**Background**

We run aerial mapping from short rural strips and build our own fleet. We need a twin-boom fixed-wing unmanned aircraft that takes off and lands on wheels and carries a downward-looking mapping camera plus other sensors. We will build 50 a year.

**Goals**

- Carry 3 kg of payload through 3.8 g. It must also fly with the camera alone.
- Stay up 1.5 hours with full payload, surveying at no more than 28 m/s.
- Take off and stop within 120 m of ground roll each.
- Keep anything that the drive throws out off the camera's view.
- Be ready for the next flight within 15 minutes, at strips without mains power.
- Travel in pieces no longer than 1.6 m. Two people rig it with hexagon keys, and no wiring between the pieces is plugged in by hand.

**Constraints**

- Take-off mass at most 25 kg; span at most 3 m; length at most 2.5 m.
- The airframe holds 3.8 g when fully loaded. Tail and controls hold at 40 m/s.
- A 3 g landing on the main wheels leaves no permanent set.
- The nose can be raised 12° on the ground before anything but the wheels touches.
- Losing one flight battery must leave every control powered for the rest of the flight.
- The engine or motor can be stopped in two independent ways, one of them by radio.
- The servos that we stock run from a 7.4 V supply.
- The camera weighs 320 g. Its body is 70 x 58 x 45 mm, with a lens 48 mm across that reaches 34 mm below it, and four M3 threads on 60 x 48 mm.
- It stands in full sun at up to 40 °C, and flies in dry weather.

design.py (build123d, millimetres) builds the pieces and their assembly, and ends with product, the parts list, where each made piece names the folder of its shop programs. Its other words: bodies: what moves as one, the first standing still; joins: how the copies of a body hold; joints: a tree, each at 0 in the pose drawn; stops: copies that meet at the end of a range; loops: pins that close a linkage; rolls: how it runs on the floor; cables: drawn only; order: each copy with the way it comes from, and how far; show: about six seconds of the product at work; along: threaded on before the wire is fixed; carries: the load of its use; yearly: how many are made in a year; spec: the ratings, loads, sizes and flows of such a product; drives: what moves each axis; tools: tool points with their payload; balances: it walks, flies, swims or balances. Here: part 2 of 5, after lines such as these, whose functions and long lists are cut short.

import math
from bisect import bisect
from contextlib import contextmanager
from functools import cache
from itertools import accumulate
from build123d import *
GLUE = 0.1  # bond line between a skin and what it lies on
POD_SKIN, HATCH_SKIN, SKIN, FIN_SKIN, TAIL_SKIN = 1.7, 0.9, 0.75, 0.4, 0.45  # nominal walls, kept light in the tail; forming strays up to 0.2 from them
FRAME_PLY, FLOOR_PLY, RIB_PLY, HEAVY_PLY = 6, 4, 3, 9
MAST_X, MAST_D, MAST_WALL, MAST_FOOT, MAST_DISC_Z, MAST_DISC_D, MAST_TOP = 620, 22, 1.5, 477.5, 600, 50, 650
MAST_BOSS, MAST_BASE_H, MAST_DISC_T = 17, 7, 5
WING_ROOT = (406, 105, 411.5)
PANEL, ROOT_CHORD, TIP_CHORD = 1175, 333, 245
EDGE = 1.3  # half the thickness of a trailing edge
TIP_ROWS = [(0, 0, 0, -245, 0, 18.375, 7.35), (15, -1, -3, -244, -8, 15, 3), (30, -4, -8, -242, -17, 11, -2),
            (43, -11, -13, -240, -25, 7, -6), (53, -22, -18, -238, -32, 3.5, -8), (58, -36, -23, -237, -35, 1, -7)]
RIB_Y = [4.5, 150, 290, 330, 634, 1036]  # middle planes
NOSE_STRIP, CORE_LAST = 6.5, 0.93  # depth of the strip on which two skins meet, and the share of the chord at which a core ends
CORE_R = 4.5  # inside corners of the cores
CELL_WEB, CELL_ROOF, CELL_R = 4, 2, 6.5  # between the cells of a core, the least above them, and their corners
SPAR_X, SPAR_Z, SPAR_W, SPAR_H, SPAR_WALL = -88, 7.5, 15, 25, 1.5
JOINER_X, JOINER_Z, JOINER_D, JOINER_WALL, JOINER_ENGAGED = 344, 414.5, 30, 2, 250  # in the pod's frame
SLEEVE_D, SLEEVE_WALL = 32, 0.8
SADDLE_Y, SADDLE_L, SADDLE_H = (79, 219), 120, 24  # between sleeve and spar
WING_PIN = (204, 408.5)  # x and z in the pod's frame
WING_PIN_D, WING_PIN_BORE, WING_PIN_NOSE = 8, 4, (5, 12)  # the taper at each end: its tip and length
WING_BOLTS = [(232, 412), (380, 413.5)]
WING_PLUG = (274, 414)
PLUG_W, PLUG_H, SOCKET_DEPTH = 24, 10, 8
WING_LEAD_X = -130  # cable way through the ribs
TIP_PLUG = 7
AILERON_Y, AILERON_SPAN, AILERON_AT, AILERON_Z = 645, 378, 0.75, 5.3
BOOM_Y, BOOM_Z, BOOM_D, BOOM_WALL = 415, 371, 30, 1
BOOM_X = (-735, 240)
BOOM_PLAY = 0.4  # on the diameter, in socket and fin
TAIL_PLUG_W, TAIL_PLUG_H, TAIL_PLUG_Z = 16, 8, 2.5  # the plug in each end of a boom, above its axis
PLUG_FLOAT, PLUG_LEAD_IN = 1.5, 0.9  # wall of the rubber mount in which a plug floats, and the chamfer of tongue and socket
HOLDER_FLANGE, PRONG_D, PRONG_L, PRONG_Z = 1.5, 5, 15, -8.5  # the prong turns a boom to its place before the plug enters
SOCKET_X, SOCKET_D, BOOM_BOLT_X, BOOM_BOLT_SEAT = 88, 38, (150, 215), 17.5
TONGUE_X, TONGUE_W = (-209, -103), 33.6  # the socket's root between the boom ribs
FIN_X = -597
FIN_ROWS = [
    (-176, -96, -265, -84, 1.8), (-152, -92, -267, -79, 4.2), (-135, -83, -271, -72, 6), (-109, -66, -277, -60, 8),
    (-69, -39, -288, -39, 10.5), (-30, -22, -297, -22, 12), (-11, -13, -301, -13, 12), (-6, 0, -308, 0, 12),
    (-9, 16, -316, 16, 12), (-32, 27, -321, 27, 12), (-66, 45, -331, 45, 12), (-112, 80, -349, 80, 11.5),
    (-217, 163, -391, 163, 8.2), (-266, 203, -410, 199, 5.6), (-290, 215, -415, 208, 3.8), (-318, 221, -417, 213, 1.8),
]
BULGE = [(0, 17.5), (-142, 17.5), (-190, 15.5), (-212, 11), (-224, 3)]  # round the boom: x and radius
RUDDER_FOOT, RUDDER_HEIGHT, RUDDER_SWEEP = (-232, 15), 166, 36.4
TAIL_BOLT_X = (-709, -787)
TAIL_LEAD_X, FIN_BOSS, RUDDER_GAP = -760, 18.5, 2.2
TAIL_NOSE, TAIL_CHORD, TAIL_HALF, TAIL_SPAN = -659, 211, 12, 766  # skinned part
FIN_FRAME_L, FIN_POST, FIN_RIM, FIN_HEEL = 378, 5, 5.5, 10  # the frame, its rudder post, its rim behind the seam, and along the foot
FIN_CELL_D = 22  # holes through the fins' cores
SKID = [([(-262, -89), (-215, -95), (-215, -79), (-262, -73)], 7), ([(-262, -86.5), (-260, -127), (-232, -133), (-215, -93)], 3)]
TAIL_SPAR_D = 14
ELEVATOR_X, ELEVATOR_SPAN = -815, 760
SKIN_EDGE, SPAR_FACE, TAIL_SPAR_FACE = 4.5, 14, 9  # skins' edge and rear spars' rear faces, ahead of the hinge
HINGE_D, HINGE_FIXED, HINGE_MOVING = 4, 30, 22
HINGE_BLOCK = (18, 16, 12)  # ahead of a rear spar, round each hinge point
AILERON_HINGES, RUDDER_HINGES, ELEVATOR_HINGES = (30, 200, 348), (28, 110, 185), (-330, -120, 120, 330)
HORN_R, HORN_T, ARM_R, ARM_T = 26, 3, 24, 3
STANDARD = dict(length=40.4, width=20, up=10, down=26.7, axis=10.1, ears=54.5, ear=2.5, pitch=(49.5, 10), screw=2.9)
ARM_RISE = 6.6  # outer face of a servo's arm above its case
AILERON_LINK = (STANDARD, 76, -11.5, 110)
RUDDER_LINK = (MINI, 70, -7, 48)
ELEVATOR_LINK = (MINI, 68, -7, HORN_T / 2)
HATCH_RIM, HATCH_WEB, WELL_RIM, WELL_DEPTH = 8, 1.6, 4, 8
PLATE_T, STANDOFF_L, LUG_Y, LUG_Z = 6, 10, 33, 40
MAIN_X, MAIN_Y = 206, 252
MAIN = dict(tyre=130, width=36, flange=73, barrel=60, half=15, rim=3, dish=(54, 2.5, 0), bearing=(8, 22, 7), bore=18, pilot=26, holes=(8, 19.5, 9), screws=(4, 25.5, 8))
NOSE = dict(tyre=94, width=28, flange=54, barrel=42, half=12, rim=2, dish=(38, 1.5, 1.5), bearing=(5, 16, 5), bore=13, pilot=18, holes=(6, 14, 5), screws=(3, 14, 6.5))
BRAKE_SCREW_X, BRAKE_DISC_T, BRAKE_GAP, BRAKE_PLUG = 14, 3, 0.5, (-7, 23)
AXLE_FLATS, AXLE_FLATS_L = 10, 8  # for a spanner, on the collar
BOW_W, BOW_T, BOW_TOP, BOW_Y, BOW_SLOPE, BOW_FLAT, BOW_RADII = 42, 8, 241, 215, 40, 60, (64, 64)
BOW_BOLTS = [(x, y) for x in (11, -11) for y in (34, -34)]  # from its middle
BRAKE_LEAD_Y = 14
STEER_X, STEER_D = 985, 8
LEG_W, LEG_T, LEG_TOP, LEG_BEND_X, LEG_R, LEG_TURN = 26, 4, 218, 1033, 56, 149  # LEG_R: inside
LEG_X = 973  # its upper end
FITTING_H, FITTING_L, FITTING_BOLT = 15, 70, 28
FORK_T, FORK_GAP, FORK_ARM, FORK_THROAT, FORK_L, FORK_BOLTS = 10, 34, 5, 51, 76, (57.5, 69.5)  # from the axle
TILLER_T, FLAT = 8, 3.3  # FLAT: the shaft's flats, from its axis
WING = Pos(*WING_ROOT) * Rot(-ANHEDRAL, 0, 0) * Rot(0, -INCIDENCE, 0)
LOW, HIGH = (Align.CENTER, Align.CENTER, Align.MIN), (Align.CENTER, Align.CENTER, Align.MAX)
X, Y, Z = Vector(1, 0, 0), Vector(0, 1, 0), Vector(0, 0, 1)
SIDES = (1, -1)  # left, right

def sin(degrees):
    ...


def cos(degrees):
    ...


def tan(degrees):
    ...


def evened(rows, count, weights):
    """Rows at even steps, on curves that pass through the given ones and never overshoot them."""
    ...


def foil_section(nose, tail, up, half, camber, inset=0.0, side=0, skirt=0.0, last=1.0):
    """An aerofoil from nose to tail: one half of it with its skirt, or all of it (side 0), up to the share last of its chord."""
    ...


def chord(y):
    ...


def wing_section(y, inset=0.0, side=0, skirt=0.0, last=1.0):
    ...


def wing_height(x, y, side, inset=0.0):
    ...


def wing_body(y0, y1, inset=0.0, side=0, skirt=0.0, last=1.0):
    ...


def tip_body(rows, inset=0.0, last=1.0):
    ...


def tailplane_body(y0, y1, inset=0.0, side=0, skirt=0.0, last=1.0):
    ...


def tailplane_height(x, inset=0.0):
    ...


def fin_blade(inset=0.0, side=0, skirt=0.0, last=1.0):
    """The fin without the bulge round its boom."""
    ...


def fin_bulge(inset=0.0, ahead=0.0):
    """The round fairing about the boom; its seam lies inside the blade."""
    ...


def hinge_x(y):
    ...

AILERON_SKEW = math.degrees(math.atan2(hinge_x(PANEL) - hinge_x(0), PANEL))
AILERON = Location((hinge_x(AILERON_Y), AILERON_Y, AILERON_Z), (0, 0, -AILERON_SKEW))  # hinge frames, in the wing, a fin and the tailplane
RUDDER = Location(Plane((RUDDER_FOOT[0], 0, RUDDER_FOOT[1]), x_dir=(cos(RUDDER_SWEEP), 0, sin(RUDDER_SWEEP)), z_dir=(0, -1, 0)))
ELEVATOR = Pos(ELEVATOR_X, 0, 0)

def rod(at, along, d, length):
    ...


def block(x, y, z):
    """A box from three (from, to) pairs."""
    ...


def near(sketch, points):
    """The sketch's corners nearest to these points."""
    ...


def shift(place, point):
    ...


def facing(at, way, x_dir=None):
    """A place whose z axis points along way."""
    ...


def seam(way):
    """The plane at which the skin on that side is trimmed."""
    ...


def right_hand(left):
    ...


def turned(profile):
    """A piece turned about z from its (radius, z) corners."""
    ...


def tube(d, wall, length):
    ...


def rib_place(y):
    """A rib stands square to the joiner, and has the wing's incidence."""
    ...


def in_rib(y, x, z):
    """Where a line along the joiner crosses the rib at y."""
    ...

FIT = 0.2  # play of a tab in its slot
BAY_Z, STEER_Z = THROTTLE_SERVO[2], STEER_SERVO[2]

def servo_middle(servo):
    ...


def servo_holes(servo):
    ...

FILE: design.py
JOINER_L = 2 * (WING_ROOT[1] + JOINER_ENGAGED)
WING_PIN_L = 2 * (WING_ROOT[1] + RIB_Y[1] + 4 + WING_PIN_NOSE[1])


def make_wing_joiner():
    return tube(JOINER_D, JOINER_WALL, JOINER_L)


def wing_pin_profile():
    (tip, taper), r, bore = WING_PIN_NOSE, WING_PIN_D / 2, WING_PIN_BORE / 2
    return [(bore, 0), (tip / 2, 0), (r, taper), (r, WING_PIN_L - taper), (tip / 2, WING_PIN_L), (bore, WING_PIN_L)]


def make_wing_pin():
    """Its tapered ends find the holes in ribs 1 and 2 from 1.7 off."""
    return turned(wing_pin_profile())


# ---------------------------------------------------------------- mast
MAST_SPIGOT = (MAST_D - 2 * MAST_WALL - 0.1) / 2
MAST_BASE = [(4, -17), (5.3, -17), (6, -16.3), (6, 0), (12.5, 0), (12.5, MAST_BASE_H - 1), (11.5, MAST_BASE_H), (MAST_SPIGOT, MAST_BASE_H),
             (MAST_SPIGOT, MAST_BASE_H + 19), (MAST_SPIGOT - 1, MAST_BASE_H + 20), (4, MAST_BASE_H + 20)]  # M12 x 1 stud
MAST_DISC = [(5, -12), (MAST_SPIGOT - 1, -12), (MAST_SPIGOT, -11), (MAST_SPIGOT, 0), (MAST_DISC_D / 2 - 1, 0), (MAST_DISC_D / 2, 1),
             (MAST_DISC_D / 2, MAST_DISC_T - 1), (MAST_DISC_D / 2 - 1, MAST_DISC_T), (5, MAST_DISC_T)]  # tapped M10 for the antenna
MAST_TUBE_L = MAST_DISC_Z - MAST_FOOT - MAST_BASE_H


def make_mast_base():
    return turned(MAST_BASE)


def make_mast_tube():
    return tube(MAST_D, MAST_WALL, MAST_TUBE_L)


def make_mast_disc():
    return turned(MAST_DISC)


# ---------------------------------------------------------------- control surfaces and servo hatches, in a hinge's frame
def surface_body(ends, wall=0.0):
    """A round-nosed surface between two stations: (y, nose radius, chord, height of the trailing edge)."""
    sections = []
    for y, r, length, drop in ends:
        share = 1 - (wall + 0.7 - EDGE) / (r - EDGE) if wall else 1
        half = 0.7 if wall else EDGE
        lean = [math.degrees(math.atan2(r - EDGE - side * drop, length)) for side in SIDES]
        nose = [Vector(-(r - wall) * sin(a), y, side * (r - wall) * cos(a)) for side, a in zip(SIDES, lean)]
        tail = [Vector(-length * share, y, drop * share + side * half) for side in SIDES]
        flanks = Wire.make_polygon([nose[1], tail[1], tail[0], nose[0]], close=False)
        sections.append(Wire([Edge.make_three_point_arc(nose[0], (r - wall, y, 0), nose[1]), *flanks.edges()]))
    return Solid.make_loft(sections, ruled=True)


HORN_FOOT = (-30, -6, 1)  # from and to along X, and its top


def control_surface(ends, cells, hinges, horn):
    """Hollow in cells; solid where the hinge points and the horn are bonded in."""
    with BuildPart() as hollows:
        add([block((-100, 20), cell, (-30, 30)) for cell in cells])
        add(surface_body(ends, 1.1), mode=Mode.INTERSECT)
    with BuildPart() as surface:
        add(surface_body(ends))
        add(hollows.part, mode=Mode.SUBTRACT)
        add([rod((0, y, 0), X, 4.5, 20) for a, b in cells for y in (a + 6, b - 6)], mode=Mode.SUBTRACT)  # powder runs out here
        add([block((-3.2, 20), (y - 2.6, y + 2.6), (-20, 20)) for y in hinges], mode=Mode.SUBTRACT)
        add([rod((0, y, 0), -X, HINGE_D + 0.1, HINGE_MOVING + 0.5) for y in hinges], mode=Mode.SUBTRACT)
        add(block((HORN_FOOT[0] - 0.1, HORN_FOOT[1] + 0.1), (horn - HORN_T - 0.1, horn + 0.1), (-20, HORN_FOOT[2])), mode=Mode.SUBTRACT)
    return surface.part


def make_control_horn():
    back, front, top = HORN_FOOT
    with BuildPart() as horn:
        with BuildSketch(Plane.XZ):
            with BuildLine():
                Polyline((-3.2, -HORN_R - 3.2), (back, -10), (back, top), (front, top), (front, -13), (3.2, -HORN_R + 3.2))
                ThreePointArc((3.2, -HORN_R + 3.2), (3.2, -HORN_R - 3.2), (-3.2, -HORN_R - 3.2))
            make_face()
            with Locations((0, -HORN_R)):
                Circle(1.55, mode=Mode.SUBTRACT)
        extrude(amount=HORN_T / 2, both=True)
    return horn.part


def servo_place(link):
    """The servo lies on its side, with its output parallel to the hinge and its arm out through the hatch."""
    servo, ahead, seat, y = link
    return facing((ahead, y - servo["up"] - ARM_RISE, seat + 0.2 + servo["width"] / 2), Y, X)


def hatch_spans(link, grow=0.0):
    """The room that the servo takes along X and Y, grown all round."""
    servo, ahead, _, y = link
    reach, middle = servo["ears"] / 2 + 1.5 + grow, ahead + servo_middle(servo)
    return (middle - reach, middle + reach), (y - servo["up"] - ARM_RISE - servo["down"] - 3 - grow, y + 4 + grow)


def hatch_outline(link, grow, corner=0.5):
    (x0, x1), (y0, y1) = hatch_spans(link, grow)
    with BuildSketch() as outline:
        with Locations(((x0 + x1) / 2, (y0 + y1) / 2)):
            RectangleRounded(x1 - x0, y1 - y0, max(grow - 4, corner))
    return outline.sketch


def hatch_screws(link):
    xs, ys = hatch_spans(link, HATCH_RIM / 2 - 0.5)
    return [(x, y, link[2] - HATCH_WEB) for x in xs for y in ys]


def servo_hatch(link, outside):
    """Flush with the skin outside; two posts inside take the servo's ears."""
    servo, ahead, seat, y = link
    with BuildPart() as hatch:
        with BuildSketch(Plane.XY.offset(seat)):
            add(hatch_outline(link, HATCH_RIM))
        extrude(amount=-20)
        add(outside, mode=Mode.INTERSECT)
        post = (servo["ears"] - servo["length"]) / 2 + 0.7
        with Locations(servo_place(link)):
            with Locations(*[(servo_middle(servo) + side * (servo["length"] + post + 0.6) / 2, 0.3, 0) for side in SIDES]):
                Box(post, servo["width"] + 0.6, 9, align=HIGH)
            with Locations(*servo_holes(servo)):
                Cylinder(0.4 * servo["screw"], 9, align=HIGH, mode=Mode.SUBTRACT)
        add(block((ahead - 14, ahead + 14), (y - ARM_T - 1, y + 1), (seat - 20, seat)), mode=Mode.SUBTRACT)
        with Locations(*hatch_screws(link)):
            Cylinder(servo["screw"] / 2 + 0.15, 6, mode=Mode.SUBTRACT)
            Cylinder(servo["screw"] + 0.1, 10, align=HIGH, mode=Mode.SUBTRACT)
    return hatch.part


def well_pocket(link):
    """What is cut from a well: the hatch's seat, the servo's window and four pilot holes."""
    servo, _, seat, _ = link
    with BuildPart() as pocket:
        with BuildSketch(Plane.XY.offset(seat)):
            add(hatch_outline(link, HATCH_RIM + 0.3))
        extrude(amount=-20)
        with BuildSketch(Plane.XY.offset(seat)):
            add(hatch_outline(link, 0))
            with Locations(*[p[:2] for p in hatch_screws(link)]):
                Circle(0.4 * servo["screw"])
        extrude(amount=40)
    return pocket.part


def well_block(link):
    with BuildPart() as well:
        with BuildSketch(Plane.XY.offset(link[2] + WELL_DEPTH)):
            add(hatch_outline(link, HATCH_RIM + WELL_RIM))
        extrude(amount=-30)
    return well.part


def servo_well(link, inside):
    with BuildPart() as well:
        add(well_block(link))
        add(inside, mode=Mode.INTERSECT)
        add(well_pocket(link), mode=Mode.SUBTRACT)
    return well.part


# ---------------------------------------------------------------- wing
CORE = SKIN + GLUE
BOOM_SPAN = BOOM_Y - WING_ROOT[1]
SKIN_START, SKIN_END = 0.8, PANEL - GLUE
AILERON_PLAN = Location((hinge_x(AILERON_Y), AILERON_Y), -AILERON_SKEW)


def wing_cutouts(side):
    """Of the left wing's upper (1) or lower (-1) skin, in plan."""
    with BuildSketch() as cutouts:
        with Locations(AILERON_PLAN):
            with Locations((SKIN_EDGE - 50, AILERON_SPAN / 2)):
                RectangleRounded(100, AILERON_SPAN + 3.4, 2.5)
            if side < 0:
                add(hatch_outline(AILERON_LINK, HATCH_RIM + 0.4))
        if side < 0:
            with Locations((sum(TONGUE_X) / 2, BOOM_SPAN)):
                RectangleRounded(TONGUE_X[1] - TONGUE_X[0] + 1.5, TONGUE_W + 1.2, 3.5)
    return cutouts.sketch


@cache
def wing_skin(side):
    ends = [Face(wing_section(y, 0, side)).cut(Face(wing_section(y, SKIN, side, 3))).split(seam(Z * side)) for y in (SKIN_START, SKIN_END)]
    with BuildPart() as skin:
        add(Solid.make_loft([end.face().outer_wire() for end in ends], ruled=True))
        with BuildSketch(Plane.XY.offset(-50)):
            add(wing_cutouts(side))
        extrude(amount=100, mode=Mode.SUBTRACT)
    return skin.part


def make_upper_skin_left():
    return wing_skin(1)


def make_lower_skin_left():
    return wing_skin(-1)


def make_upper_skin_right():
    return right_hand(wing_skin(1))


def make_lower_skin_right():
    return right_hand(wing_skin(-1))


def rear_spar_x(y):
    """Middle of the rear spar at y."""
    return hinge_x(y) + (SPAR_FACE + FLOOR_PLY / 2) / cos(AILERON_SKEW)


def rib_thickness(number):
    return {1: HEAVY_PLY, 3: FRAME_PLY, 4: FRAME_PLY}.get(number, RIB_PLY)


def make_wing_rib(number):
    """Rib 1 is the root; 3 and 4 hold the boom socket; 5 and 6 close the aileron's bay, behind the rear spar."""
    y, thickness = RIB_Y[number - 1], rib_thickness(number)
    outer = y + thickness / 2
    front = -NOSE_STRIP - 0.2 if number <= 4 else rear_spar_x(y) - FLOOR_PLY / 2 - 0.2
    with BuildPart() as rib:
        with BuildSketch(Plane.XZ):
            add(Face(Plane.XZ.offset(-outer).to_local_coords(wing_section(outer, CORE + 0.004 * thickness, last=0.94))))
            with Locations((front, 0)):
                Rectangle(300, 100, align=(Align.MIN, Align.CENTER), mode=Mode.SUBTRACT)
            with Locations((SPAR_X, SPAR_Z)):
                Rectangle(SPAR_W + FIT, SPAR_H + 0.3, mode=Mode.SUBTRACT)
            if number <= 3:
                with Locations(in_rib(y, JOINER_X, JOINER_Z)):
                    Circle((SLEEVE_D + FIT) / 2, mode=Mode.SUBTRACT)
            if number <= 2:
                with Locations(in_rib(y, *WING_PIN)):
                    Circle(WING_PIN_D / 2 + FIT, mode=Mode.SUBTRACT)
            if number == 1:
                with Locations(*[in_rib(y, *bolt) for bolt in WING_BOLTS]):
                    Circle(4, mode=Mode.SUBTRACT)
                with Locations(in_rib(y, *WING_PLUG)):
                    Rectangle(PLUG_W + 2 * PLUG_FLOAT + FIT, PLUG_H + 2 * PLUG_FLOAT + FIT, mode=Mode.SUBTRACT)
            elif number <= 4:
                with Locations((WING_LEAD_X, SPAR_Z + 3)):
                    SlotOverall(30, 14, mode=Mode.SUBTRACT)
        extrude(amount=thickness / 2, both=True)
    return rib.part


REAR_SPAR = AILERON * Pos(SPAR_FACE + FLOOR_PLY / 2, 0, 0) * Rot(0, 0, 90)  # its X runs along the hinge


def along_spar(y):
    return shift(REAR_SPAR.inverse(), (rear_spar_x(y), y, 0)).X


def make_rear_spar():
    """Carries the aileron."""
    ends = (RIB_Y[4] - RIB_PLY / 2, RIB_Y[5] + RIB_PLY / 2)
    edge = lambda y, side: (along_spar(y), wing_height(rear_spar_x(y) - FLOOR_PLY / 2, y, side, CORE) - AILERON_Z)
    with BuildPart() as spar:
        with BuildSketch(Plane.XZ):
            Polygon(*[edge(y, -1) for y in ends], *[edge(y, 1) for y in ends[::-1]], align=None)
            with Locations(*[(y, 0) for y in AILERON_HINGES]):
                Circle(HINGE_D / 2 + 0.05, mode=Mode.SUBTRACT)
        extrude(amount=FLOOR_PLY / 2, both=True)
    return spar.part


def make_hinge_block():
    with BuildPart() as hinge_block:
        Box(*HINGE_BLOCK, align=(Align.MIN, Align.CENTER, Align.CENTER))
        Cylinder(HINGE_D / 2 + 0.05, 2 * HINGE_BLOCK[0], rotation=(0, 90, 0), mode=Mode.SUBTRACT)
    return hinge_block.part


def nose_strip(body):
    """The nose of a body whose leading edge lies on Y. Each skin laps it by 8 to 11."""
    with BuildPart() as strip:
        add(body)
        split(bisect_by=Plane.YZ.offset(-NOSE_STRIP))
    return strip.part


WING_STRIP_Y, WING_STRIP_INSET = (SKIN_START, PANEL - TIP_PLUG - 0.3), SKIN + 1.5 * GLUE


def make_wing_nose_strip_left():
    return nose_strip(wing_body(*WING_STRIP_Y, WING_STRIP_INSET))


def make_wing_nose_strip_right():
    return right_hand(make_wing_nose_strip_left())


def hinge_notches(spots, face):
    """Room in a core for the hinge blocks, in the hinge's frame."""
    length, width, _ = HINGE_BLOCK
    with BuildSketch() as notches:
        with Locations(*[(face + FLOOR_PLY, y) for y in spots]):
            RectangleRounded(2 * (length + CORE_R), width + FIT, CORE_R)
    return notches.sketch


def groove(x, width, y0, y1):
    """A way along the span, which runs out past y0 and y1."""
    with BuildSketch() as way:
        with Locations((x, (y0 + y1) / 2)):
            RectangleRounded(width, y1 - y0 + 4 * CORE_R, CORE_R)
    return way.sketch


def servo_pockets(link, hinge, height, servo_top):
    """Room in a core for a servo's well and for the servo, as (outline, top); height: of the hinge line."""
    return [(hinge * hatch_outline(link, HATCH_RIM + WELL_RIM + 0.5), height + link[2] + WELL_DEPTH + 0.5), (hinge * hatch_outline(link, 1.5, CORE_R), servo_top)]


def lanes(start, end, count):
    """The room from start to end, shared out between webs."""
    pitch = (end - start + CELL_WEB) / count
    return [(start + k * pitch, start + (k + 1) * pitch - CELL_WEB) for k in range(count)]


def core_cells(fields, height):
    """As (outline, top). A field is (from, to, count) along x, and along y; height: of the core's upper face over a point."""
    cells = []
    for across, along in fields:
        for xs, ys in ((xs, ys) for xs in lanes(*across) for ys in lanes(*along)):
            with BuildSketch() as cell:
                with Locations((xs[0], ys[0])):
                    RectangleRounded(xs[1] - xs[0], ys[1] - ys[0], CELL_R, align=(Align.MIN, Align.MIN))
            cells.append((cell.sketch, round(min(height(x, y) for x in xs for y in ys) - CELL_ROOF, 1)))
    return cells


def cored(body, plan, pockets):
    """A foam core: the body within the plan, with pockets that are open below."""
    with BuildPart() as core:
        with BuildSketch(Plane.XY.offset(-50)):
            add(plan)
        extrude(amount=100)
        add(body, mode=Mode.INTERSECT)
        for outline, top in pockets:
            with BuildSketch(Plane.XY.offset(top)):
                add(outline)
            extrude(amount=-80, mode=Mode.SUBTRACT)
    return core.part


WING_CORES = {"root": (RIB_Y[0] + 7, RIB_Y[1] - 2), "inner": (RIB_Y[1] + 2, RIB_Y[2] - 3.5), "outer": (RIB_Y[3] + 3.5, WING_STRIP_Y[1])}  # from and to, along the span
SLEEVE_ROOM = SLEEVE_D / 2 + 0.3


def sleeve_axis(y):
    """The sleeve's axis near y, in the wing's frame."""
    return shift(WING.inverse(), (JOINER_X, WING_ROOT[1] + y, JOINER_Z))


def wing_core_plan(bay):
    y0, y1 = WING_CORES[bay]
    with BuildSketch() as plan:
        Polygon((-NOSE_STRIP - GLUE, y0), (-NOSE_STRIP - GLUE, y1), (-CORE_LAST * chord(y1), y1), (-CORE_LAST * chord(y0), y0), align=None)
        if bay == "outer":
            ends = (RIB_Y[4] - RIB_PLY - CORE_R, RIB_Y[5] + RIB_PLY + CORE_R)
            notch = [(rear_spar_x(y) + FLOOR_PLY / 2 + GLUE, y) for y in ends]
            Polygon(*notch, *[(-ROOT_CHORD, y) for y in ends[::-1]], align=None, mode=Mode.SUBTRACT)
            fillet(near(plan, notch), CORE_R)
            add(AILERON_PLAN * hinge_notches(AILERON_HINGES, SPAR_FACE), mode=Mode.SUBTRACT)
    return plan.sketch


def wing_core_pockets(bay):
    (y0, y1), spar_top, lead_top = WING_CORES[bay], SPAR_Z + SPAR_H / 2 + GLUE, SPAR_Z + 6.5
    if bay == "outer":
        well = AILERON_Y + hatch_spans(AILERON_LINK)[1][0]
        return [(groove(SPAR_X, SPAR_W + FIT, y0, y1), spar_top), (groove(WING_LEAD_X + 2, 20, y0, well), lead_top - 2),
                *servo_pockets(AILERON_LINK, AILERON_PLAN, AILERON_Z, 15.5)]
    back, front = SPAR_X - (SPAR_W + FIT) / 2, sleeve_axis(y0).X
    pin = shift(WING.inverse(), (WING_PIN[0], WING_ROOT[1], WING_PIN[1])).X
    return [(groove((back + front) / 2, front - back, y0, y1), spar_top), (groove(WING_LEAD_X - 1, 18, y0, y1), lead_top),
            (groove(pin, WING_PIN_D + 4, y0, min(y1, WING_PIN_L / 2 - WING_ROOT[1])), lead_top)]


def wing_cells(bay):
    """The first lane behind the spar holds the leads."""
    y0, y1 = WING_CORES[bay][0] + CELL_WEB, WING_CORES[bay][1] - CELL_WEB
    nose, first, second = -17, (-141, -100, 1), -145
    if bay == "outer":
        well, hinges = (686, 774), [AILERON_Y + y for y in AILERON_HINGES]
        fields = [((-76, nose, 2), (y0, y1, 5)), (first, (y0, well[0], 2)), (first, (well[1], y1, 2)), ((-249, second, 3), (y0, RIB_Y[4] - 12, 2)),
                  ((-188, second, 1), (RIB_Y[4] - 8, hinges[0] - 15, 1)), ((-180, second, 1), (well[1], hinges[1] - 14, 1)),
                  ((-171, second, 1), (hinges[1] + 11, hinges[2] - 15, 1)), ((-213, second, 2), (RIB_Y[5] + 12, y1, 1))]
    else:
        fields = [(across, (y0, y1, 1)) for across in ((-41, nose, 1), first, (-285, second, 4))]
    return core_cells(fields, lambda x, y: wing_height(x, y, 1, CORE))


def make_wing_core_left(bay):
    """It is laid from above over spar, sleeve, pin and leads."""
    y0, y1 = WING_CORES[bay]
    with BuildPart() as core:
        add(cored(wing_body(y0 - 5, y1 + 5, CORE, last=0.96), wing_core_plan(bay), wing_core_pockets(bay) + wing_cells(bay)))
        if bay != "outer":
            with BuildSketch(Plane(sleeve_axis(y0 - 5), x_dir=X, z_dir=sleeve_axis(y1) - sleeve_axis(y0))):
                with Locations((0, 25)):
                    SlotCenterToCenter(50, 2 * SLEEVE_ROOM, rotation=90)
            extrude(amount=y1 - y0 + 10, mode=Mode.SUBTRACT)
    return core.part


def make_wing_core_right(bay):
    return right_hand(make_wing_core_left(bay))


SPAR_L = PANEL - 2
WING_SLEEVE_L = RIB_Y[2] + 3.5


def make_wing_spar():
    with BuildPart() as spar:
        with BuildSketch(Plane.XZ):
            Rectangle(SPAR_W, SPAR_H)
            Rectangle(SPAR_W - 2 * SPAR_WALL, SPAR_H - 2 * SPAR_WALL, mode=Mode.SUBTRACT)
        extrude(amount=SPAR_L / 2, both=True)
    return spar.part


def make_wing_sleeve():
    return tube(SLEEVE_D, SLEEVE_WALL, WING_SLEEVE_L)


def make_sleeve_saddle():
    """Hands the wing's bending from the spar to the sleeve; z is the sleeve's axis."""
    back = sleeve_axis(sum(SADDLE_Y) / 2).X - SPAR_X - SPAR_W / 2 - GLUE
    with BuildPart() as saddle:
        with BuildSketch():
            with Locations((-back, 0)):
                Rectangle(6, SADDLE_H, align=(Align.MIN, Align.CENTER))
            Circle(SLEEVE_D / 2 + GLUE, mode=Mode.SUBTRACT)
        extrude(amount=SADDLE_L / 2, both=True)
    return saddle.part


def make_joiner_stop():
    with BuildPart() as stop:
        with BuildSketch():
            Circle(SLEEVE_D / 2 - SLEEVE_WALL - 0.1)
            Circle(4, mode=Mode.SUBTRACT)
        extrude(amount=FRAME_PLY)
    return stop.part


def make_wing_tip_left():
    rows = evened(TIP_ROWS, 12, (1, 1, 1, 0, 1))
    with BuildPart() as tip:
        add(tip_body(rows))
        add(tip_body(rows[:8], 1.6, last=0.9) & block((-300, 10), (PANEL + 2, PANEL + 100), (-50, 50)), mode=Mode.SUBTRACT)
        add(wing_body(PANEL - TIP_PLUG, PANEL + 1, CORE, last=0.94))  # plugs into the skins
        with BuildSketch(Plane.XZ.offset(-PANEL + TIP_PLUG)):
            with Locations((SPAR_X, SPAR_Z)):
                Rectangle(SPAR_W + 0.3, SPAR_H + 0.3)
            with Locations((-48, 5.5)):
                SlotOverall(50, 18)
            with Locations((-138, 6)):
                SlotOverall(70, 15)
        extrude(amount=-TIP_PLUG - 2.5, mode=Mode.SUBTRACT)
    return tip.part


def make_wing_tip_right():
    return right_hand(make_wing_tip_left())


def make_aileron_left():
    ends = []
    for s in (0, AILERON_SPAN):
        y = AILERON_Y + s * cos(AILERON_SKEW)
        r = (wing_height(hinge_x(y), y, 1) - wing_height(hinge_x(y), y, -1)) / 2
        ends.append((s, r - 0.1, (1 - AILERON_AT) * chord(y), -AILERON_Z))
    a, b, c = AILERON_HINGES
    horn = AILERON_LINK[3]
    cells = [(1.5, a - 5), (a + 5, horn - 6), (horn + 3, b - 5), (b + 5, (b + c) / 2 - 1), ((b + c) / 2 + 1, c - 5), (c + 5, AILERON_SPAN - 1.5)]
    return control_surface(ends, cells, AILERON_HINGES, horn)


def make_aileron_right():
    return right_hand(make_aileron_left())


def make_wing_hatch_left():
    return servo_hatch(AILERON_LINK, AILERON.inverse() * wing_body(AILERON_Y, AILERON_Y + 160))


def make_wing_hatch_right():
    return right_hand(make_wing_hatch_left())


def make_wing_well_left():
    return servo_well(AILERON_LINK, AILERON.inverse() * wing_body(AILERON_Y, AILERON_Y + 160, CORE))


def make_wing_well_right():
    return right_hand(make_wing_well_left())


def boom_seat(length, chamber):
    """What is cut for a boom that enters along z: its seat, the window for the socket of its plug, the hole for its prong, and a chamber for the leads; y is up."""
    seat = (BOOM_D + BOOM_PLAY) / 2
    with BuildPart() as cut:
        add(turned([(0, 0), (seat + 0.4, 0), (seat, 0.8), (seat, length), (0, length)]))
        with Locations((0, TAIL_PLUG_Z, length)):
            Box(TAIL_PLUG_W + FIT, TAIL_PLUG_H + FIT, SOCKET_DEPTH, align=LOW)
        with Locations((0, PRONG_Z, length)):
            Cylinder((PRONG_D + 0.5) / 2, SOCKET_DEPTH, align=LOW)
            Cone(PRONG_D / 2 + 1.2, PRONG_D / 2, 1.2, align=LOW)
        add(rod((0, 0, length + SOCKET_DEPTH), Z, 25, chamber))
    return cut.part


def make_boom_socket_left():
    r, front = SOCKET_D / 2, BOOM_X[1]
    x0, x1 = TONGUE_X
    with BuildPart() as socket:
        with BuildSketch(Plane((0, BOOM_Y, BOOM_Z), x_dir=X, z_dir=Z)):
            with BuildLine():
                Polyline((front + 105, 0), (SOCKET_X, 0), (SOCKET_X, r - 1), (SOCKET_X + 1, r), (front + 35, r))
                Spline((front + 35, r), (front + 85, 0.62 * r), (front + 105, 0), tangents=((1, 0), (0.3, -1)))
            make_face()
        revolve(axis=Axis((0, BOOM_Y, BOOM_Z), X))
        with BuildSketch(Plane.XY.offset(BOOM_Z + 4)):
            with Locations((205, BOOM_Y)):
                RectangleRounded(170, SOCKET_D - 2, 12)  # pylon
        extrude(amount=22)
        add(WING * wing_body(BOOM_SPAN - 40, BOOM_SPAN + 40, -0.16), mode=Mode.SUBTRACT)
        add(block((SOCKET_X, SOCKET_X + 18), (BOOM_Y - r, BOOM_Y + r), (BOOM_Z + r - 1.5, BOOM_Z + r + 1)), mode=Mode.SUBTRACT)  # under the trailing edge
        with BuildSketch(Plane(rib_place(BOOM_SPAN)).offset(-15)):
            with Locations(((x0 + x1) / 2, 0)):
                RectangleRounded(x1 - x0, TONGUE_W, 3)
        extrude(amount=35)
        with Locations(rib_place(BOOM_SPAN)):
            with Locations((x0 + 23, 0, -6)):
                Box(41, TONGUE_W - 5, 30, align=LOW, mode=Mode.SUBTRACT)
            with Locations((x1 - 32, 0, -22)):
                Box(54, 18, 20, align=LOW, mode=Mode.SUBTRACT)  # down to the boom
            with Locations((x1 - 32, 0, -6)):
                Box(58, TONGUE_W - 5, 30, align=LOW, mode=Mode.SUBTRACT)
            with Locations((WING_LEAD_X, 0, SPAR_Z + 3)):
                Box(30, 40, 14, mode=Mode.SUBTRACT)
        with Locations(facing((SOCKET_X, BOOM_Y, BOOM_Z), X, Y)):
            add(boom_seat(front - SOCKET_X, 47), mode=Mode.SUBTRACT)
        for x in BOOM_BOLT_X:
            add(rod((x, BOOM_Y - 30, BOOM_Z), Y, 5.3, 60), mode=Mode.SUBTRACT)
            add([rod((x, BOOM_Y + side * BOOM_BOLT_SEAT, BOOM_Z), Y * side, 12, 5) for side in SIDES], mode=Mode.SUBTRACT)
    return socket.part


def make_boom_socket_right():
    return right_hand(make_boom_socket_left())


# ---------------------------------------------------------------- booms and tail
FIN_CORE, TAIL_CORE = FIN_SKIN + GLUE, TAIL_SKIN + GLUE
BOOM_HOLES = [*((x, 5.2) for x in BOOM_BOLT_X), (TAIL_BOLT_X[0], 4.2)]
BOOM_TUBE_X = (BOOM_X[0] + HOLDER_FLANGE, BOOM_X[1] - HOLDER_FLANGE)


def make_boom():
    with BuildPart() as boom:
        with BuildSketch(Plane.YZ.offset(BOOM_TUBE_X[0])):
            Circle(BOOM_D / 2)
            Circle(BOOM_D / 2 - BOOM_WALL, mode=Mode.SUBTRACT)
        extrude(amount=BOOM_TUBE_X[1] - BOOM_TUBE_X[0])
        add([rod((x, -BOOM_D, 0), Y, d, 2 * BOOM_D) for x, d in BOOM_HOLES], mode=Mode.SUBTRACT)
    return boom.part


def make_plug_holder(end):
    """Bonded into the rear (0) or front (1) end of a boom; z points into the boom, and y up.
    Its flange stops on the tube, and pins through the bolt holes turn it to its place. The leads pass over its crush blocks."""
    inside = BOOM_D / 2 - BOOM_WALL - GLUE
    bolts = [(abs(x - BOOM_X[end]), d) for x, d in BOOM_HOLES if (x > 0) == bool(end)]
    with BuildPart() as holder:
        add([block((-BOOM_D, BOOM_D), (-BOOM_D, BOOM_D), (0, HEAVY_PLY)), block((-4, 4), (-BOOM_D, -inside + 3), (0, max(bolts)[0] + 7))])
        for z, _ in bolts:
            add([block((-BOOM_D, BOOM_D), (-4.5, 4.5), (z - 7, z + 7)), block((-1.5, 1.5), (-BOOM_D, 0), (z - 7, z + 7))])
        Cylinder(inside, 100, align=LOW, mode=Mode.INTERSECT)
        add(turned([(0, 0), (BOOM_D / 2 - 0.8, 0), (BOOM_D / 2, 0.8), (BOOM_D / 2, HOLDER_FLANGE), (0, HOLDER_FLANGE)]))
        with Locations((0, PRONG_Z, 0)):
            add(turned([(0, -PRONG_L), (0.8, -PRONG_L), (PRONG_D / 2, 5 - PRONG_L), (PRONG_D / 2, 0), (0, 0)]))
        with Locations((0, TAIL_PLUG_Z, 0)):
            Box(TAIL_PLUG_W + 2 * PLUG_FLOAT + FIT, TAIL_PLUG_H + 2 * PLUG_FLOAT + FIT, HEAVY_PLY, align=LOW, mode=Mode.SUBTRACT)
        add([rod((-BOOM_D, 0, z), X, d + 0.1, 2 * BOOM_D) for z, d in bolts], mode=Mode.SUBTRACT)
    return holder.part


RUDDER_Z = (RUDDER_FOOT[1], RUDDER_FOOT[1] + RUDDER_HEIGHT)
FIN_BOLTS = [x - FIN_X for x in TAIL_BOLT_X]
FIN_LEAD = TAIL_LEAD_X - FIN_X


def rudder_line(ahead, z):
    """The point at height z on a line that far ahead of the rudder's hinge."""
    return RUDDER_FOOT[0] + ahead / cos(RUDDER_SWEEP) - (z - RUDDER_FOOT[1]) * tan(RUDDER_SWEEP), z


def fin_cutouts(side):
    """Of the left (1) or right (-1) skin, as (x, z)."""
    notch = [rudder_line(SKIN_EDGE, z) for z in RUDDER_Z]
    with BuildSketch() as cutouts:
        Polygon(*notch, (-430, RUDDER_Z[1]), (-430, RUDDER_Z[0]), align=None)
        fillet(near(cutouts, notch), 1.6)
        with Locations(*[(x, 0) for x in FIN_BOLTS]):
            Circle(4.75)
        if side > 0:
            with Locations((FIN_LEAD, 0)):
                Circle(4)
            with Locations(Location(RUDDER_FOOT, RUDDER_SWEEP)):
                add(hatch_outline(RUDDER_LINK, HATCH_RIM + 0.4))
    return cutouts.sketch


def fin_half(side, inset, skirt=0.0, ahead=0.0):
    """One side of the fin with its bulge."""
    with BuildPart() as half:
        add(fin_bulge(inset, ahead))
        split(bisect_by=Plane.XZ.offset(side * skirt), keep=Keep.BOTTOM if side > 0 else Keep.TOP)
        add(fin_blade(inset, side, skirt))
    return half.part


def fin_skin(side):
    with BuildPart() as skin:
        add(fin_half(side, 0))
        add(fin_half(side, FIN_SKIN, 2.5, 10), mode=Mode.SUBTRACT)
        split(bisect_by=seam(Y * side))
        with BuildSketch(Plane.XZ):
            add(fin_cutouts(side))
        extrude(amount=30, both=True, mode=Mode.SUBTRACT)
    return skin.part


def make_fin_skin_left():
    return fin_skin(1)


def make_fin_skin_right():
    return fin_skin(-1)


def fin_edge(way, inset):
    """The leading edge above (1) or below (-1) the boom, moved inward, as (x, z) from the bulge outward."""
    rows, points = evened(FIN_ROWS, 44, (1, 1, 0.5, 1.5, 3)), []
    for a, row, b in zip(rows, rows[1:], rows[2:]):
        along = Vector(b[0] - a[0], b[1] - a[1]).normalized()
        points.append((row[0] - along.Y * inset, row[1] + along.X * inset))
    return [p for p in points[::way] if way * p[1] > BULGE[0][1] - 8]

def fin_room(way, inset=0.0):
    """What the frame's rim leaves free above (1) or below (-1) the boom."""
    (x0, z0, x1, z1, _), depth = FIN_ROWS[-(way > 0)], (FIN_RIM if way > 0 else FIN_HEEL) + inset
    edge = fin_edge(way, FIN_RIM + inset)
    with BuildSketch() as room:
        with BuildLine():
            Spline(*edge)
            Polyline(edge[-1], (-450, edge[-1][1]), (-450, 0), (edge[0][0], 0), edge[0])
        make_face()
        split(bisect_by=Plane((x0, z0 - way * depth), z_dir=(way * (z0 - z1), way * (x1 - x0))))
    return room.sketch


def make_fin_frame():
    """Boom socket, rudder post, ribs and servo well in one, with a rim on which the skins meet; its foot is solid, since the tail may be set down on it."""
    low, high = RUDDER_Z
    with BuildPart() as frame:
        with BuildSketch(Plane.XZ):
            with Locations((0, 60)):
                Rectangle(FIN_FRAME_L, 360, align=(Align.MAX, Align.CENTER))
            add([fin_room(way) for way in SIDES], mode=Mode.SUBTRACT)
            with Locations((-225, 0)):
                Rectangle(450, 2 * BULGE[0][1] - 5, mode=Mode.SUBTRACT)
            with Locations(Location(RUDDER_FOOT, RUDDER_SWEEP)):
                with Locations(*[(SPAR_FACE, y) for y in RUDDER_HINGES]):
                    Rectangle(HINGE_FIXED - SPAR_FACE + 2, 10, align=(Align.MIN, Align.CENTER))  # round the hinge points
            Polygon(rudder_line(SPAR_FACE, 0), rudder_line(SPAR_FACE + FIN_POST, 0), rudder_line(SPAR_FACE + FIN_POST, high + 3), rudder_line(SPAR_FACE, high + 3), align=None)
            for z, front in ((low - 3, -195), (high + 0.3, -230)):
                Polygon((-FIN_FRAME_L, z), (front, z), (front, z + 2.7), (-FIN_FRAME_L, z + 2.7), align=None)
            Polygon((-150, -8), (-150, 13), (-222, 13), (-222, -8), align=None)
        extrude(amount=20, both=True)
        add(RUDDER * well_block(RUDDER_LINK))
        add(fin_blade(FIN_CORE, last=0.93), mode=Mode.INTERSECT)
        add(fin_bulge(FIN_CORE) & block((FIN_BOLTS[1] - 9, 0), (-20, 20), (-20, 20)))
        add([rod((x, -FIN_BOSS, 0), Y, 9, 2 * FIN_BOSS) for x in FIN_BOLTS])  # through the skins: screw head and tailplane bear here
        with Locations(facing((0, 0, 0), -X, -Y)):
            add(boom_seat(FIN_X - BOOM_X[0], 32), mode=Mode.SUBTRACT)
        add([rod((x, -20, 0), Y, 4.3, 40) for x in FIN_BOLTS], mode=Mode.SUBTRACT)
        add([rod((FIN_LEAD, 0, 0), Y, 8, 20), rod((FIN_LEAD, 0, 0), Z, 10, 20)], mode=Mode.SUBTRACT)  # servo leads
        add(RUDDER * well_pocket(RUDDER_LINK), mode=Mode.SUBTRACT)
        with BuildSketch(Plane(RUDDER * facing((SPAR_FACE - 1, 0, 0), X, Y))):  # the hinge points are laid into these grooves
            with Locations(*[(y, 10) for y in RUDDER_HINGES]):
                SlotCenterToCenter(20, HINGE_D + 0.1, rotation=90)
        extrude(amount=HINGE_FIXED - SPAR_FACE + 1.5, mode=Mode.SUBTRACT)
    return frame.part


def fin_core_plan(way):
    """Of the core above (1) or below (-1) the boom, as (x, z)."""
    (low, high), clear = RUDDER_Z, BULGE[0][1] + 0.5
    if way > 0:
        (_, front), (_, top) = hatch_spans(RUDDER_LINK, HATCH_RIM + WELL_RIM + 0.5)
        post, corner = HINGE_FIXED + 2.5, lambda *p: tuple(shift(RUDDER, (*p, 0)))[::2]
        bounds = [(0, clear), (0, high), rudder_line(post, high), corner(post, top), corner(front, top), corner(front, -5), (corner(front, -5)[0], clear)]
        inner = bounds[4:6]
    else:
        bounds = [(0, -clear), (BULGE[-1][0] - 1, -clear), (BULGE[-1][0] - 1, low - 3.3), (-285, low - 3.3), (-240, -90), (0, -90)]
        inner = bounds[1:2]
    with BuildSketch() as plan:
        add(Face(Wire.make_polygon(bounds[::way])))
        fillet(near(plan, inner), 3)
        add(fin_room(way, 0.3), mode=Mode.INTERSECT)
    return plan.sketch


def fin_cells(way):
    """Rows of holes, each as its first centre, its number and its angle."""
    pitch = FIN_CELL_D + CELL_WEB
    rows = {1: [((-135, 33), 3, 0), ((-135, 59), 1, 0), ((-243, 110), 3, 90 + RUDDER_SWEEP), ((-224, 128), 2, 90 + RUDDER_SWEEP)],
            -1: [((-242, -34), 6, 0), ((-229, -59), 4, 0)]}[way]
    with BuildSketch() as cells:
        with Locations(*[(x + k * pitch * cos(angle), z + k * pitch * sin(angle)) for (x, z), count, angle in rows for k in range(count)]):
            Circle(FIN_CELL_D / 2)
    return cells.sketch


def make_fin_core(way):
    with BuildPart() as core:
        with BuildSketch(Plane.XZ):
            add(fin_core_plan(way))
            add(fin_cells(way), mode=Mode.SUBTRACT)
        extrude(amount=20, both=True)
        add(fin_blade(FIN_CORE, last=0.96), mode=Mode.INTERSECT)
    return core.part


def make_fin_skid():
    """Bonded over a fin's foot; it keeps the propeller off the ground when the tail touches."""
    with BuildPart() as skid:
        for outline, half in SKID:
            with BuildSketch(Plane.XZ):
                Polygon(*outline, align=None)
            extrude(amount=half, both=True)
        add(fin_blade(-0.15), mode=Mode.SUBTRACT)
    return skid.part


def make_rudder():
    a, b, c = RUDDER_HINGES
    horn = RUDDER_LINK[3]
    with BuildPart() as rudder:
        add(control_surface([(-10, 7.9, 77, 0), (240, 4.8, 36, 0)], [(horn + 6, b - 5), (b + 5, c - 5)], RUDDER_HINGES, horn))
        add(RUDDER.inverse() * block((-450, -200), (-20, 20), (RUDDER_Z[0] + RUDDER_GAP, RUDDER_Z[1] - RUDDER_GAP)), mode=Mode.INTERSECT)
    return rudder.part


def make_fin_hatch():
    return servo_hatch(RUDDER_LINK, RUDDER.inverse() * fin_blade())


TAIL_END = TAIL_SPAN / 2
TAIL_PLUG = 8
TAIL_SPAR_L = TAIL_SPAN + 4
TAIL_REAR = ELEVATOR_X + TAIL_SPAR_FACE
TAIL_CORE_END = TAIL_END - TAIL_PLUG - GLUE
ELEVATOR_LEAD = [(TAIL_LEAD_X, -TAIL_END), (TAIL_LEAD_X, -100), (TAIL_LEAD_X + 27, -60), (TAIL_LEAD_X + 27, -32)]  # its way through the core


def tailplane_cutout():
    with BuildSketch() as cutout:
        with Locations((ELEVATOR_X, 0)):
            add(hatch_outline(ELEVATOR_LINK, HATCH_RIM + 0.4))
    return cutout.sketch


def tailplane_skin(side):
    with BuildPart() as skin:
        add(tailplane_body(-TAIL_END, TAIL_END, 0, side))
        add(tailplane_body(-TAIL_END - 20, TAIL_END + 20, TAIL_SKIN, side, 3), mode=Mode.SUBTRACT)
        split(bisect_by=Plane.YZ.offset(ELEVATOR_X + SKIN_EDGE))
        split(bisect_by=seam(Z * side))
        if side < 0:
            with BuildSketch():
                add(tailplane_cutout())
            extrude(amount=-20, mode=Mode.SUBTRACT)
    return skin.part


def make_tailplane_upper_skin():
    return tailplane_skin(1)


def make_tailplane_lower_skin():
    return tailplane_skin(-1)


def make_tailplane_spar():
    return tube(TAIL_SPAR_D, 1, TAIL_SPAR_L)


def make_tailplane_nose_strip():
    return nose_strip(Pos(-TAIL_NOSE, 0, 0) * tailplane_body(-TAIL_CORE_END, TAIL_CORE_END, TAIL_CORE))


def tailplane_core_plan():
    with BuildSketch() as plan:
        with Locations((TAIL_NOSE - NOSE_STRIP - GLUE, 0)):
            Rectangle(TAIL_NOSE - NOSE_STRIP - TAIL_REAR - FLOOR_PLY - 2 * GLUE, 2 * TAIL_CORE_END, align=(Align.MAX, Align.CENTER))
        add(ELEVATOR * hinge_notches(ELEVATOR_HINGES, TAIL_SPAR_FACE), mode=Mode.SUBTRACT)
    return plan.sketch


def tailplane_core_pockets():
    with BuildSketch() as lead:
        with BuildLine():
            FilletPolyline(*ELEVATOR_LEAD, radius=20)
            offset(amount=6)
        make_face()
    return [(groove(TAIL_BOLT_X[0], TAIL_SPAR_D + FIT, -TAIL_CORE_END, TAIL_CORE_END), TAIL_SPAR_D / 2 + GLUE), (lead.sketch, 5.5),
            *servo_pockets(ELEVATOR_LINK, ELEVATOR, 0, TAIL_HALF + 0.5)]


def tailplane_cells():
    end, (a, b), middle, rear = TAIL_CORE_END - CELL_WEB, ELEVATOR_HINGES[2:], (-775, -720, 2), (-798, -779, 1)
    fields = [((-698, -671, 1), (-end, end, 4)), (middle, (-end, -106, 2)), (middle, (22, end, 2)),
              *((rear, (*ys, 1)) for ys in ((12 - b, -a - 12), (12 - a, -54), (22, a - 12), (a + 12, b - 12)))]
    return core_cells(fields, lambda x, y: tailplane_height(x, TAIL_CORE))


def make_tailplane_core():
    nose, tail = Vector(TAIL_NOSE - TAIL_CORE, -TAIL_END, 0), Vector(TAIL_NOSE - TAIL_CHORD + TAIL_CORE, -TAIL_END, 0)
    with BuildPart() as blank:
        extrude(Face(foil_section(nose, tail, Z, TAIL_HALF, 0, TAIL_CORE, last=0.9)), amount=TAIL_SPAN, dir=Y)
    return cored(blank.part, tailplane_core_plan(), tailplane_core_pockets() + tailplane_cells())


def make_tailplane_rear_spar():
    with BuildPart() as spar:
        with BuildSketch(Plane.YZ):
            Rectangle(TAIL_SPAN - 2 * TAIL_PLUG, 2 * tailplane_height(TAIL_REAR, TAIL_CORE))
            with Locations(*[(y, 0) for y in ELEVATOR_HINGES]):
                Circle(HINGE_D / 2 + 0.05, mode=Mode.SUBTRACT)
        extrude(amount=FLOOR_PLY)
    return spar.part


def make_tailplane_end_left():
    """Closes the tailplane, and fits the side of the fin."""
    fin, start, face = Pos(FIN_X, BOOM_Y, 0), TAIL_END - TAIL_PLUG, BOOM_Y - FIN_BOSS
    with BuildPart() as hollow:
        add(tailplane_body(start - 1, face - 2, TAIL_CORE + 1.5, last=0.66))
        add([block((x - w, x + w), (start - 2, BOOM_Y), (-20, 20)) for x, w in zip(TAIL_BOLT_X, (9.5, 5))], mode=Mode.SUBTRACT)
    with BuildPart() as end:
        add(tailplane_body(TAIL_END + 0.1, BOOM_Y - 2))
        add(fin * fin_blade(-0.4), mode=Mode.SUBTRACT)
        add(fin * fin_bulge(-0.4), mode=Mode.SUBTRACT)
        add(tailplane_body(start, TAIL_END + 1, TAIL_CORE, last=0.69))
        add(hollow.part, mode=Mode.SUBTRACT)
        add(rod((TAIL_BOLT_X[0], start, 0), Y, TAIL_SPAR_D + 0.2, TAIL_SPAR_L / 2 - start), mode=Mode.SUBTRACT)
        for x in TAIL_BOLT_X:
            add([rod((x, face, 0), Y, 9.6, 20), rod((x, face, 0), -Y, 5, 9.5)], mode=Mode.SUBTRACT)  # the fin's boss, and an M4 insert
        add(rod((TAIL_LEAD_X, start, 0), Y, 8, 40), mode=Mode.SUBTRACT)
    return end.part


def make_tailplane_end_right():
    return right_hand(make_tailplane_end_left())


ELEVATOR_JOINER = (8, 1, 160)  # diameter, wall, length


def make_elevator_left():
    d, _, length = ELEVATOR_JOINER
    ends = [(y, tailplane_height(ELEVATOR_X) - 0.1, TAIL_CHORD - TAIL_NOSE + ELEVATOR_X, 0) for y in (0, ELEVATOR_SPAN / 2)]
    a, b = ELEVATOR_HINGES[2:]
    cells = [(length / 2 + 2, a - 5), (a + 5, (a + b) / 2 - 1), ((a + b) / 2 + 1, b - 5), (b + 5, ELEVATOR_SPAN / 2 - 1.5)]
    with BuildPart() as half:
        add(control_surface(ends, cells, (a, b), ELEVATOR_LINK[3]))
        add(rod((0, 0, 0), Y, d + 0.2, length / 2 + 4), mode=Mode.SUBTRACT)
    return half.part


def make_elevator_right():
    return right_hand(make_elevator_left())


def make_elevator_joiner():
    return tube(*ELEVATOR_JOINER)


def make_tailplane_hatch():
    return servo_hatch(ELEVATOR_LINK, ELEVATOR.inverse() * tailplane_body(-80, 80))


def make_tailplane_well():
    return servo_well(ELEVATOR_LINK, ELEVATOR.inverse() * tailplane_body(-80, 80, TAIL_CORE))


# ---------------------------------------------------------------- landing gear
AXLE_Z = MAIN["tyre"] / 2
BOW_END = BOW_W / 2  # round, about the axle


def bow_runs():
    """Lengths of the bow's slanted run and of its upright end, down to the axle."""
    upper, lower = (r + BOW_T / 2 for r in BOW_RADII)
    slant = (BOW_Y - BOW_T / 2 - BOW_FLAT - upper * sin(BOW_SLOPE) - lower * (1 - sin(BOW_SLOPE))) / cos(BOW_SLOPE)
    return slant, BOW_TOP - BOW_T / 2 - upper * (1 - cos(BOW_SLOPE)) - slant * sin(BOW_SLOPE) - lower * cos(BOW_SLOPE) - AXLE_Z


BOW_END_HOLES = [(0, 0, 8.2), (BRAKE_SCREW_X, 0, 3.4), (-BRAKE_SCREW_X, 0, 3.4), (*BRAKE_PLUG, 4.5)]  # x, height over the axle, diameter


def make_main_bow():
    slant, upright = bow_runs()
    with BuildPart() as bow:
        with BuildSketch(Plane.YZ):
            with BuildLine():
                for r in (BOW_T, 0):  # upper face, lower face
                    top = Line((0, BOW_TOP - BOW_T + r), (BOW_FLAT, BOW_TOP - BOW_T + r))
                    shoulder = JernArc(top @ 1, (1, 0), BOW_RADII[0] + r, -BOW_SLOPE)
                    leg = PolarLine(shoulder @ 1, slant, -BOW_SLOPE)
                    knee = JernArc(leg @ 1, leg % 1, BOW_RADII[1] + r, BOW_SLOPE - 90)
                    PolarLine(knee @ 1, upright + BOW_END, -90)
                Line((0, BOW_TOP), (0, BOW_TOP - BOW_T))
                Line((BOW_Y, AXLE_Z - BOW_END), (BOW_Y - BOW_T, AXLE_Z - BOW_END))
            make_face()
            mirror(about=Plane.YZ)
        extrude(amount=BOW_W / 2, both=True)
        fillet(bow.edges().filter_by(Axis.Y).group_by(Axis.Z)[0], BOW_END - 3)
        add([rod((x, y, BOW_TOP), -Z, 6.6, BOW_T) for x, y in BOW_BOLTS] + [rod((0, side * BRAKE_LEAD_Y, BOW_TOP), -Z, 5, BOW_T) for side in SIDES], mode=Mode.SUBTRACT)
        add([rod((x, -BOW_Y, AXLE_Z + z), Y, d, 2 * BOW_Y) for x, z, d in BOW_END_HOLES], mode=Mode.SUBTRACT)
    return bow.part


def bearing_face(wheel, outer):
    """From the hub's split to the outside of a bearing."""
    return wheel["half"] - wheel["dish"][1 if outer else 2]


def hub_profile(wheel, outer):
    """The bearing's seat is a light press fit."""
    half, barrel, flange, face = wheel["half"], wheel["barrel"] / 2, wheel["flange"] / 2, bearing_face(wheel, outer)
    bore, pilot, seat, floor = wheel["bore"] / 2, wheel["pilot"] / 2, wheel["bearing"][1] / 2 - 0.005, face - wheel["bearing"][2]
    joint = [(bore, 2.2), (pilot, 2.2), (pilot, 0.3), (pilot + 0.3, 0)] if outer else [(bore, -2), (pilot - 0.42, -2), (pilot - 0.02, -1.6), (pilot - 0.02, 0)]
    dish = [(wheel["dish"][0] / 2 + 0.5, half), (wheel["dish"][0] / 2, half - 0.5), (wheel["dish"][0] / 2, face)] if face < half else []
    return [*joint, (barrel - 0.5, 0), (barrel, 0.5), (barrel, half - wheel["rim"]), (flange, half - wheel["rim"]), (flange, half - 1), (flange - 1, half),
            *dish, (seat + 0.3, face), (seat, face - 0.3), (seat, floor), (bore, floor)]


def hub_holes(wheel, kind):
    """Places of the lightening holes, or of the screws between them."""
    count, r, _ = wheel[kind]
    first = 0 if kind == "screws" else 180 / wheel["holes"][0]
    return [(r * cos(first + 360 * k / count), r * sin(first + 360 * k / count)) for k in range(count)]


def hub_half(wheel, outer):
    with BuildPart() as hub:
        add(turned(hub_profile(wheel, outer)))
        with Locations(*hub_holes(wheel, "holes")):
            Cylinder(wheel["holes"][2] / 2, 60, mode=Mode.SUBTRACT)
        with Locations(*hub_holes(wheel, "screws")):
            if outer:  # tapped M3, blind
                depth = wheel["screws"][2]
                add(turned([(0, 0), (1.5, 0), (1.5, depth), (1.25, depth), (1.25, depth + 1.5), (0, depth + 2.25)]), mode=Mode.SUBTRACT)
            elif wheel is MAIN:
                Cylinder(1.7, 60, mode=Mode.SUBTRACT)
            else:
                with Locations((0, 0, bearing_face(wheel, False))):
                    CounterSinkHole(1.7, 3.36, 20, 90)
    return hub.part


def make_main_hub_outer():
    return hub_half(MAIN, True)


def make_main_hub_inner():
    return hub_half(MAIN, False)


def make_nose_hub_outer():
    return hub_half(NOSE, True)


def make_nose_hub_inner():
    return hub_half(NOSE, False)


def spacer_profile(bore, d, length):
    return [(bore / 2, 0), (d / 2 - 0.3, 0), (d / 2, 0.3), (d / 2, length - 0.3), (d / 2 - 0.3, length), (bore / 2, length)]


def bearing_gap(wheel):
    return bearing_face(wheel, True) + bearing_face(wheel, False) - 2 * wheel["bearing"][2]


SPACERS = {"main": (8.2, 12, bearing_gap(MAIN)), "nose": (5.2, 8, bearing_gap(NOSE)),
           "fork": (5.2, 8, FORK_GAP / 2 - bearing_face(NOSE, True)), "engine": (5.3, 12, STANDOFF_L)}  # bore, diameter, length


def make_main_bearing_spacer():
    return turned(spacer_profile(*SPACERS["main"]))


def make_nose_bearing_spacer():
    return turned(spacer_profile(*SPACERS["nose"]))


def make_fork_spacer():
    return turned(spacer_profile(*SPACERS["fork"]))


AXLE_COLLAR = MAIN_Y - MAIN["half"] - BOW_Y
AXLE_WASHER = AXLE_COLLAR + bearing_face(MAIN, True) + bearing_face(MAIN, False)
MAIN_AXLE = [(0, -BOW_T - 11), (3.2, -BOW_T - 11), (4, -BOW_T - 10.2), (4, 0), (6, 0), (6, AXLE_COLLAR), (3.995, AXLE_COLLAR), (3.995, AXLE_WASHER - 0.8), (3.5, AXLE_WASHER - 0.3),
             (3, AXLE_WASHER - 0.3), (3, AXLE_WASHER + 8.8), (2.3, AXLE_WASHER + 9.5), (0, AXLE_WASHER + 9.5)]  # M8 in the bow, journal for two 608, M6 outside


def make_main_axle():
    with BuildPart() as axle:
        add(turned(MAIN_AXLE))
        with Locations(*[(side * (AXLE_FLATS / 2 + 1), 0, AXLE_COLLAR / 2) for side in SIDES]):
            Box(2, AXLE_FLATS, AXLE_FLATS_L, mode=Mode.SUBTRACT)
    return axle.part


# The nose leg's lower run, and the fork that lies on it. The fork's X points from the axle up the leg.
LEG_KNEE = Vector(LEG_BEND_X + LEG_R * sin(LEG_TURN), 0, LEG_TOP - LEG_T - LEG_R + LEG_R * cos(LEG_TURN))
LEG_UP, LEG_IN = Vector(-cos(LEG_TURN), 0, sin(LEG_TURN)), Vector(-sin(LEG_TURN), 0, -cos(LEG_TURN))
LEG_REACH = (LEG_KNEE.Z + LEG_IN.Z * FORK_T / 2 - NOSE["tyre"] / 2) / LEG_UP.Z
NOSE_AXLE = LEG_KNEE - LEG_UP * LEG_REACH + LEG_IN * FORK_T / 2
FORK = facing(NOSE_AXLE, LEG_IN, LEG_UP)
LEG_TOP_HOLES = [(STEER_X, 8.2), (STEER_X + FITTING_BOLT, 5.5)]


def make_nose_leg():
    with BuildPart() as leg:
        with BuildSketch(Plane.XZ):
            with BuildLine():
                faces = []
                for r in (LEG_T, 0):
                    top = Line((LEG_X, LEG_TOP - LEG_T + r), (LEG_BEND_X, LEG_TOP - LEG_T + r))
                    bow = JernArc(top @ 1, (1, 0), LEG_R + r, -LEG_TURN)
                    faces.append((top @ 0, PolarLine(bow @ 1, LEG_REACH - FORK_THROAT, -LEG_TURN) @ 1))
                for end in zip(*faces):
                    Line(*end)
            make_face()
        extrude(amount=LEG_W / 2, both=True)
        add([rod((x, 0, LEG_TOP), -Z, d, LEG_T) for x, d in LEG_TOP_HOLES], mode=Mode.SUBTRACT)
        add([FORK * rod((x, 0, 0), -Z, 4.5, 20) for x in FORK_BOLTS], mode=Mode.SUBTRACT)
    return leg.part


def fork_outline():
    inner, outer = FORK_GAP / 2, FORK_GAP / 2 + FORK_ARM
    half = [(FORK_L, LEG_W / 2), (FORK_THROAT + 4, outer), (-7, outer), (-7, inner), (FORK_THROAT, inner)]
    with BuildSketch() as outline:
        Polygon(*half, *[(x, -y) for x, y in half[::-1]], align=None)
        fillet(near(outline, [(x, side * y) for x, y in (half[1], half[4]) for side in SIDES]), 8)
        fillet(near(outline, [(x, side * y) for x, y in (half[0], half[2]) for side in SIDES]), 2)
    return outline.sketch


def make_nose_fork():
    with BuildPart() as fork:
        with BuildSketch():
            add(fork_outline())
            with Locations(*[(x, 0) for x in FORK_BOLTS]):
                Circle(2.25, mode=Mode.SUBTRACT)
        extrude(amount=FORK_T / 2, both=True)
        Cylinder(2.55, 60, rotation=(90, 0, 0), mode=Mode.SUBTRACT)
    return fork.part


def lever_outline(r0, reach, r1):
    """Two circles on X, and their tangents."""
    a = math.degrees(math.asin((r0 - r1) / reach))
    hub, end = (r0 * sin(a), r0 * cos(a)), (reach + r1 * sin(a), r1 * cos(a))
    with BuildSketch() as outline:
        with BuildLine():
            ThreePointArc(hub, (-r0, 0), (hub[0], -hub[1]))
            ThreePointArc(end, (reach + r1, 0), (end[0], -end[1]))
            for side in SIDES:
                Line((hub[0], side * hub[1]), (end[0], side * end[1]))
        make_face()
    return outline.sketch


FITTING_R, TILLER_R = 12, 10


def fitting_outline():
    return lever_outline(FITTING_R, FITTING_L - 6, 6)


def make_leg_fitting():
    with BuildPart() as fitting:
        with BuildSketch():
            add(fitting_outline())
        extrude(amount=FITTING_H)
        with Locations((0, 0, FITTING_H)):
            Hole(STEER_D / 2)
            with Locations((FITTING_BOLT, 0)):
                Hole(2.5)  # tapped M5
        add(rod((0, 0, FITTING_H / 2), -X, 4, FITTING_R), mode=Mode.SUBTRACT)  # tapped M4, for the set screw
    return fitting.part


TILLER_TOP = STEER_Z + STANDARD["up"] + ARM_RISE


def tiller_outline():
    with BuildSketch() as outline:
        for angle in (90, -90):
            add(lever_outline(TILLER_R, ARM_R, 4.5), rotation=angle)
    return outline.sketch


def make_tiller():
    with BuildPart() as tiller:
        with BuildSketch():
            add(tiller_outline())
            Circle(STEER_D / 2, mode=Mode.SUBTRACT)
            with Locations((0, ARM_R), (0, -ARM_R)):
                Circle(1.5, mode=Mode.SUBTRACT)  # tapped M3
        extrude(amount=TILLER_T)
        add(rod((0, 0, TILLER_T / 2), -X, 4, TILLER_R + 1), mode=Mode.SUBTRACT)  # tapped M4, for the set screw
    return tiller.part
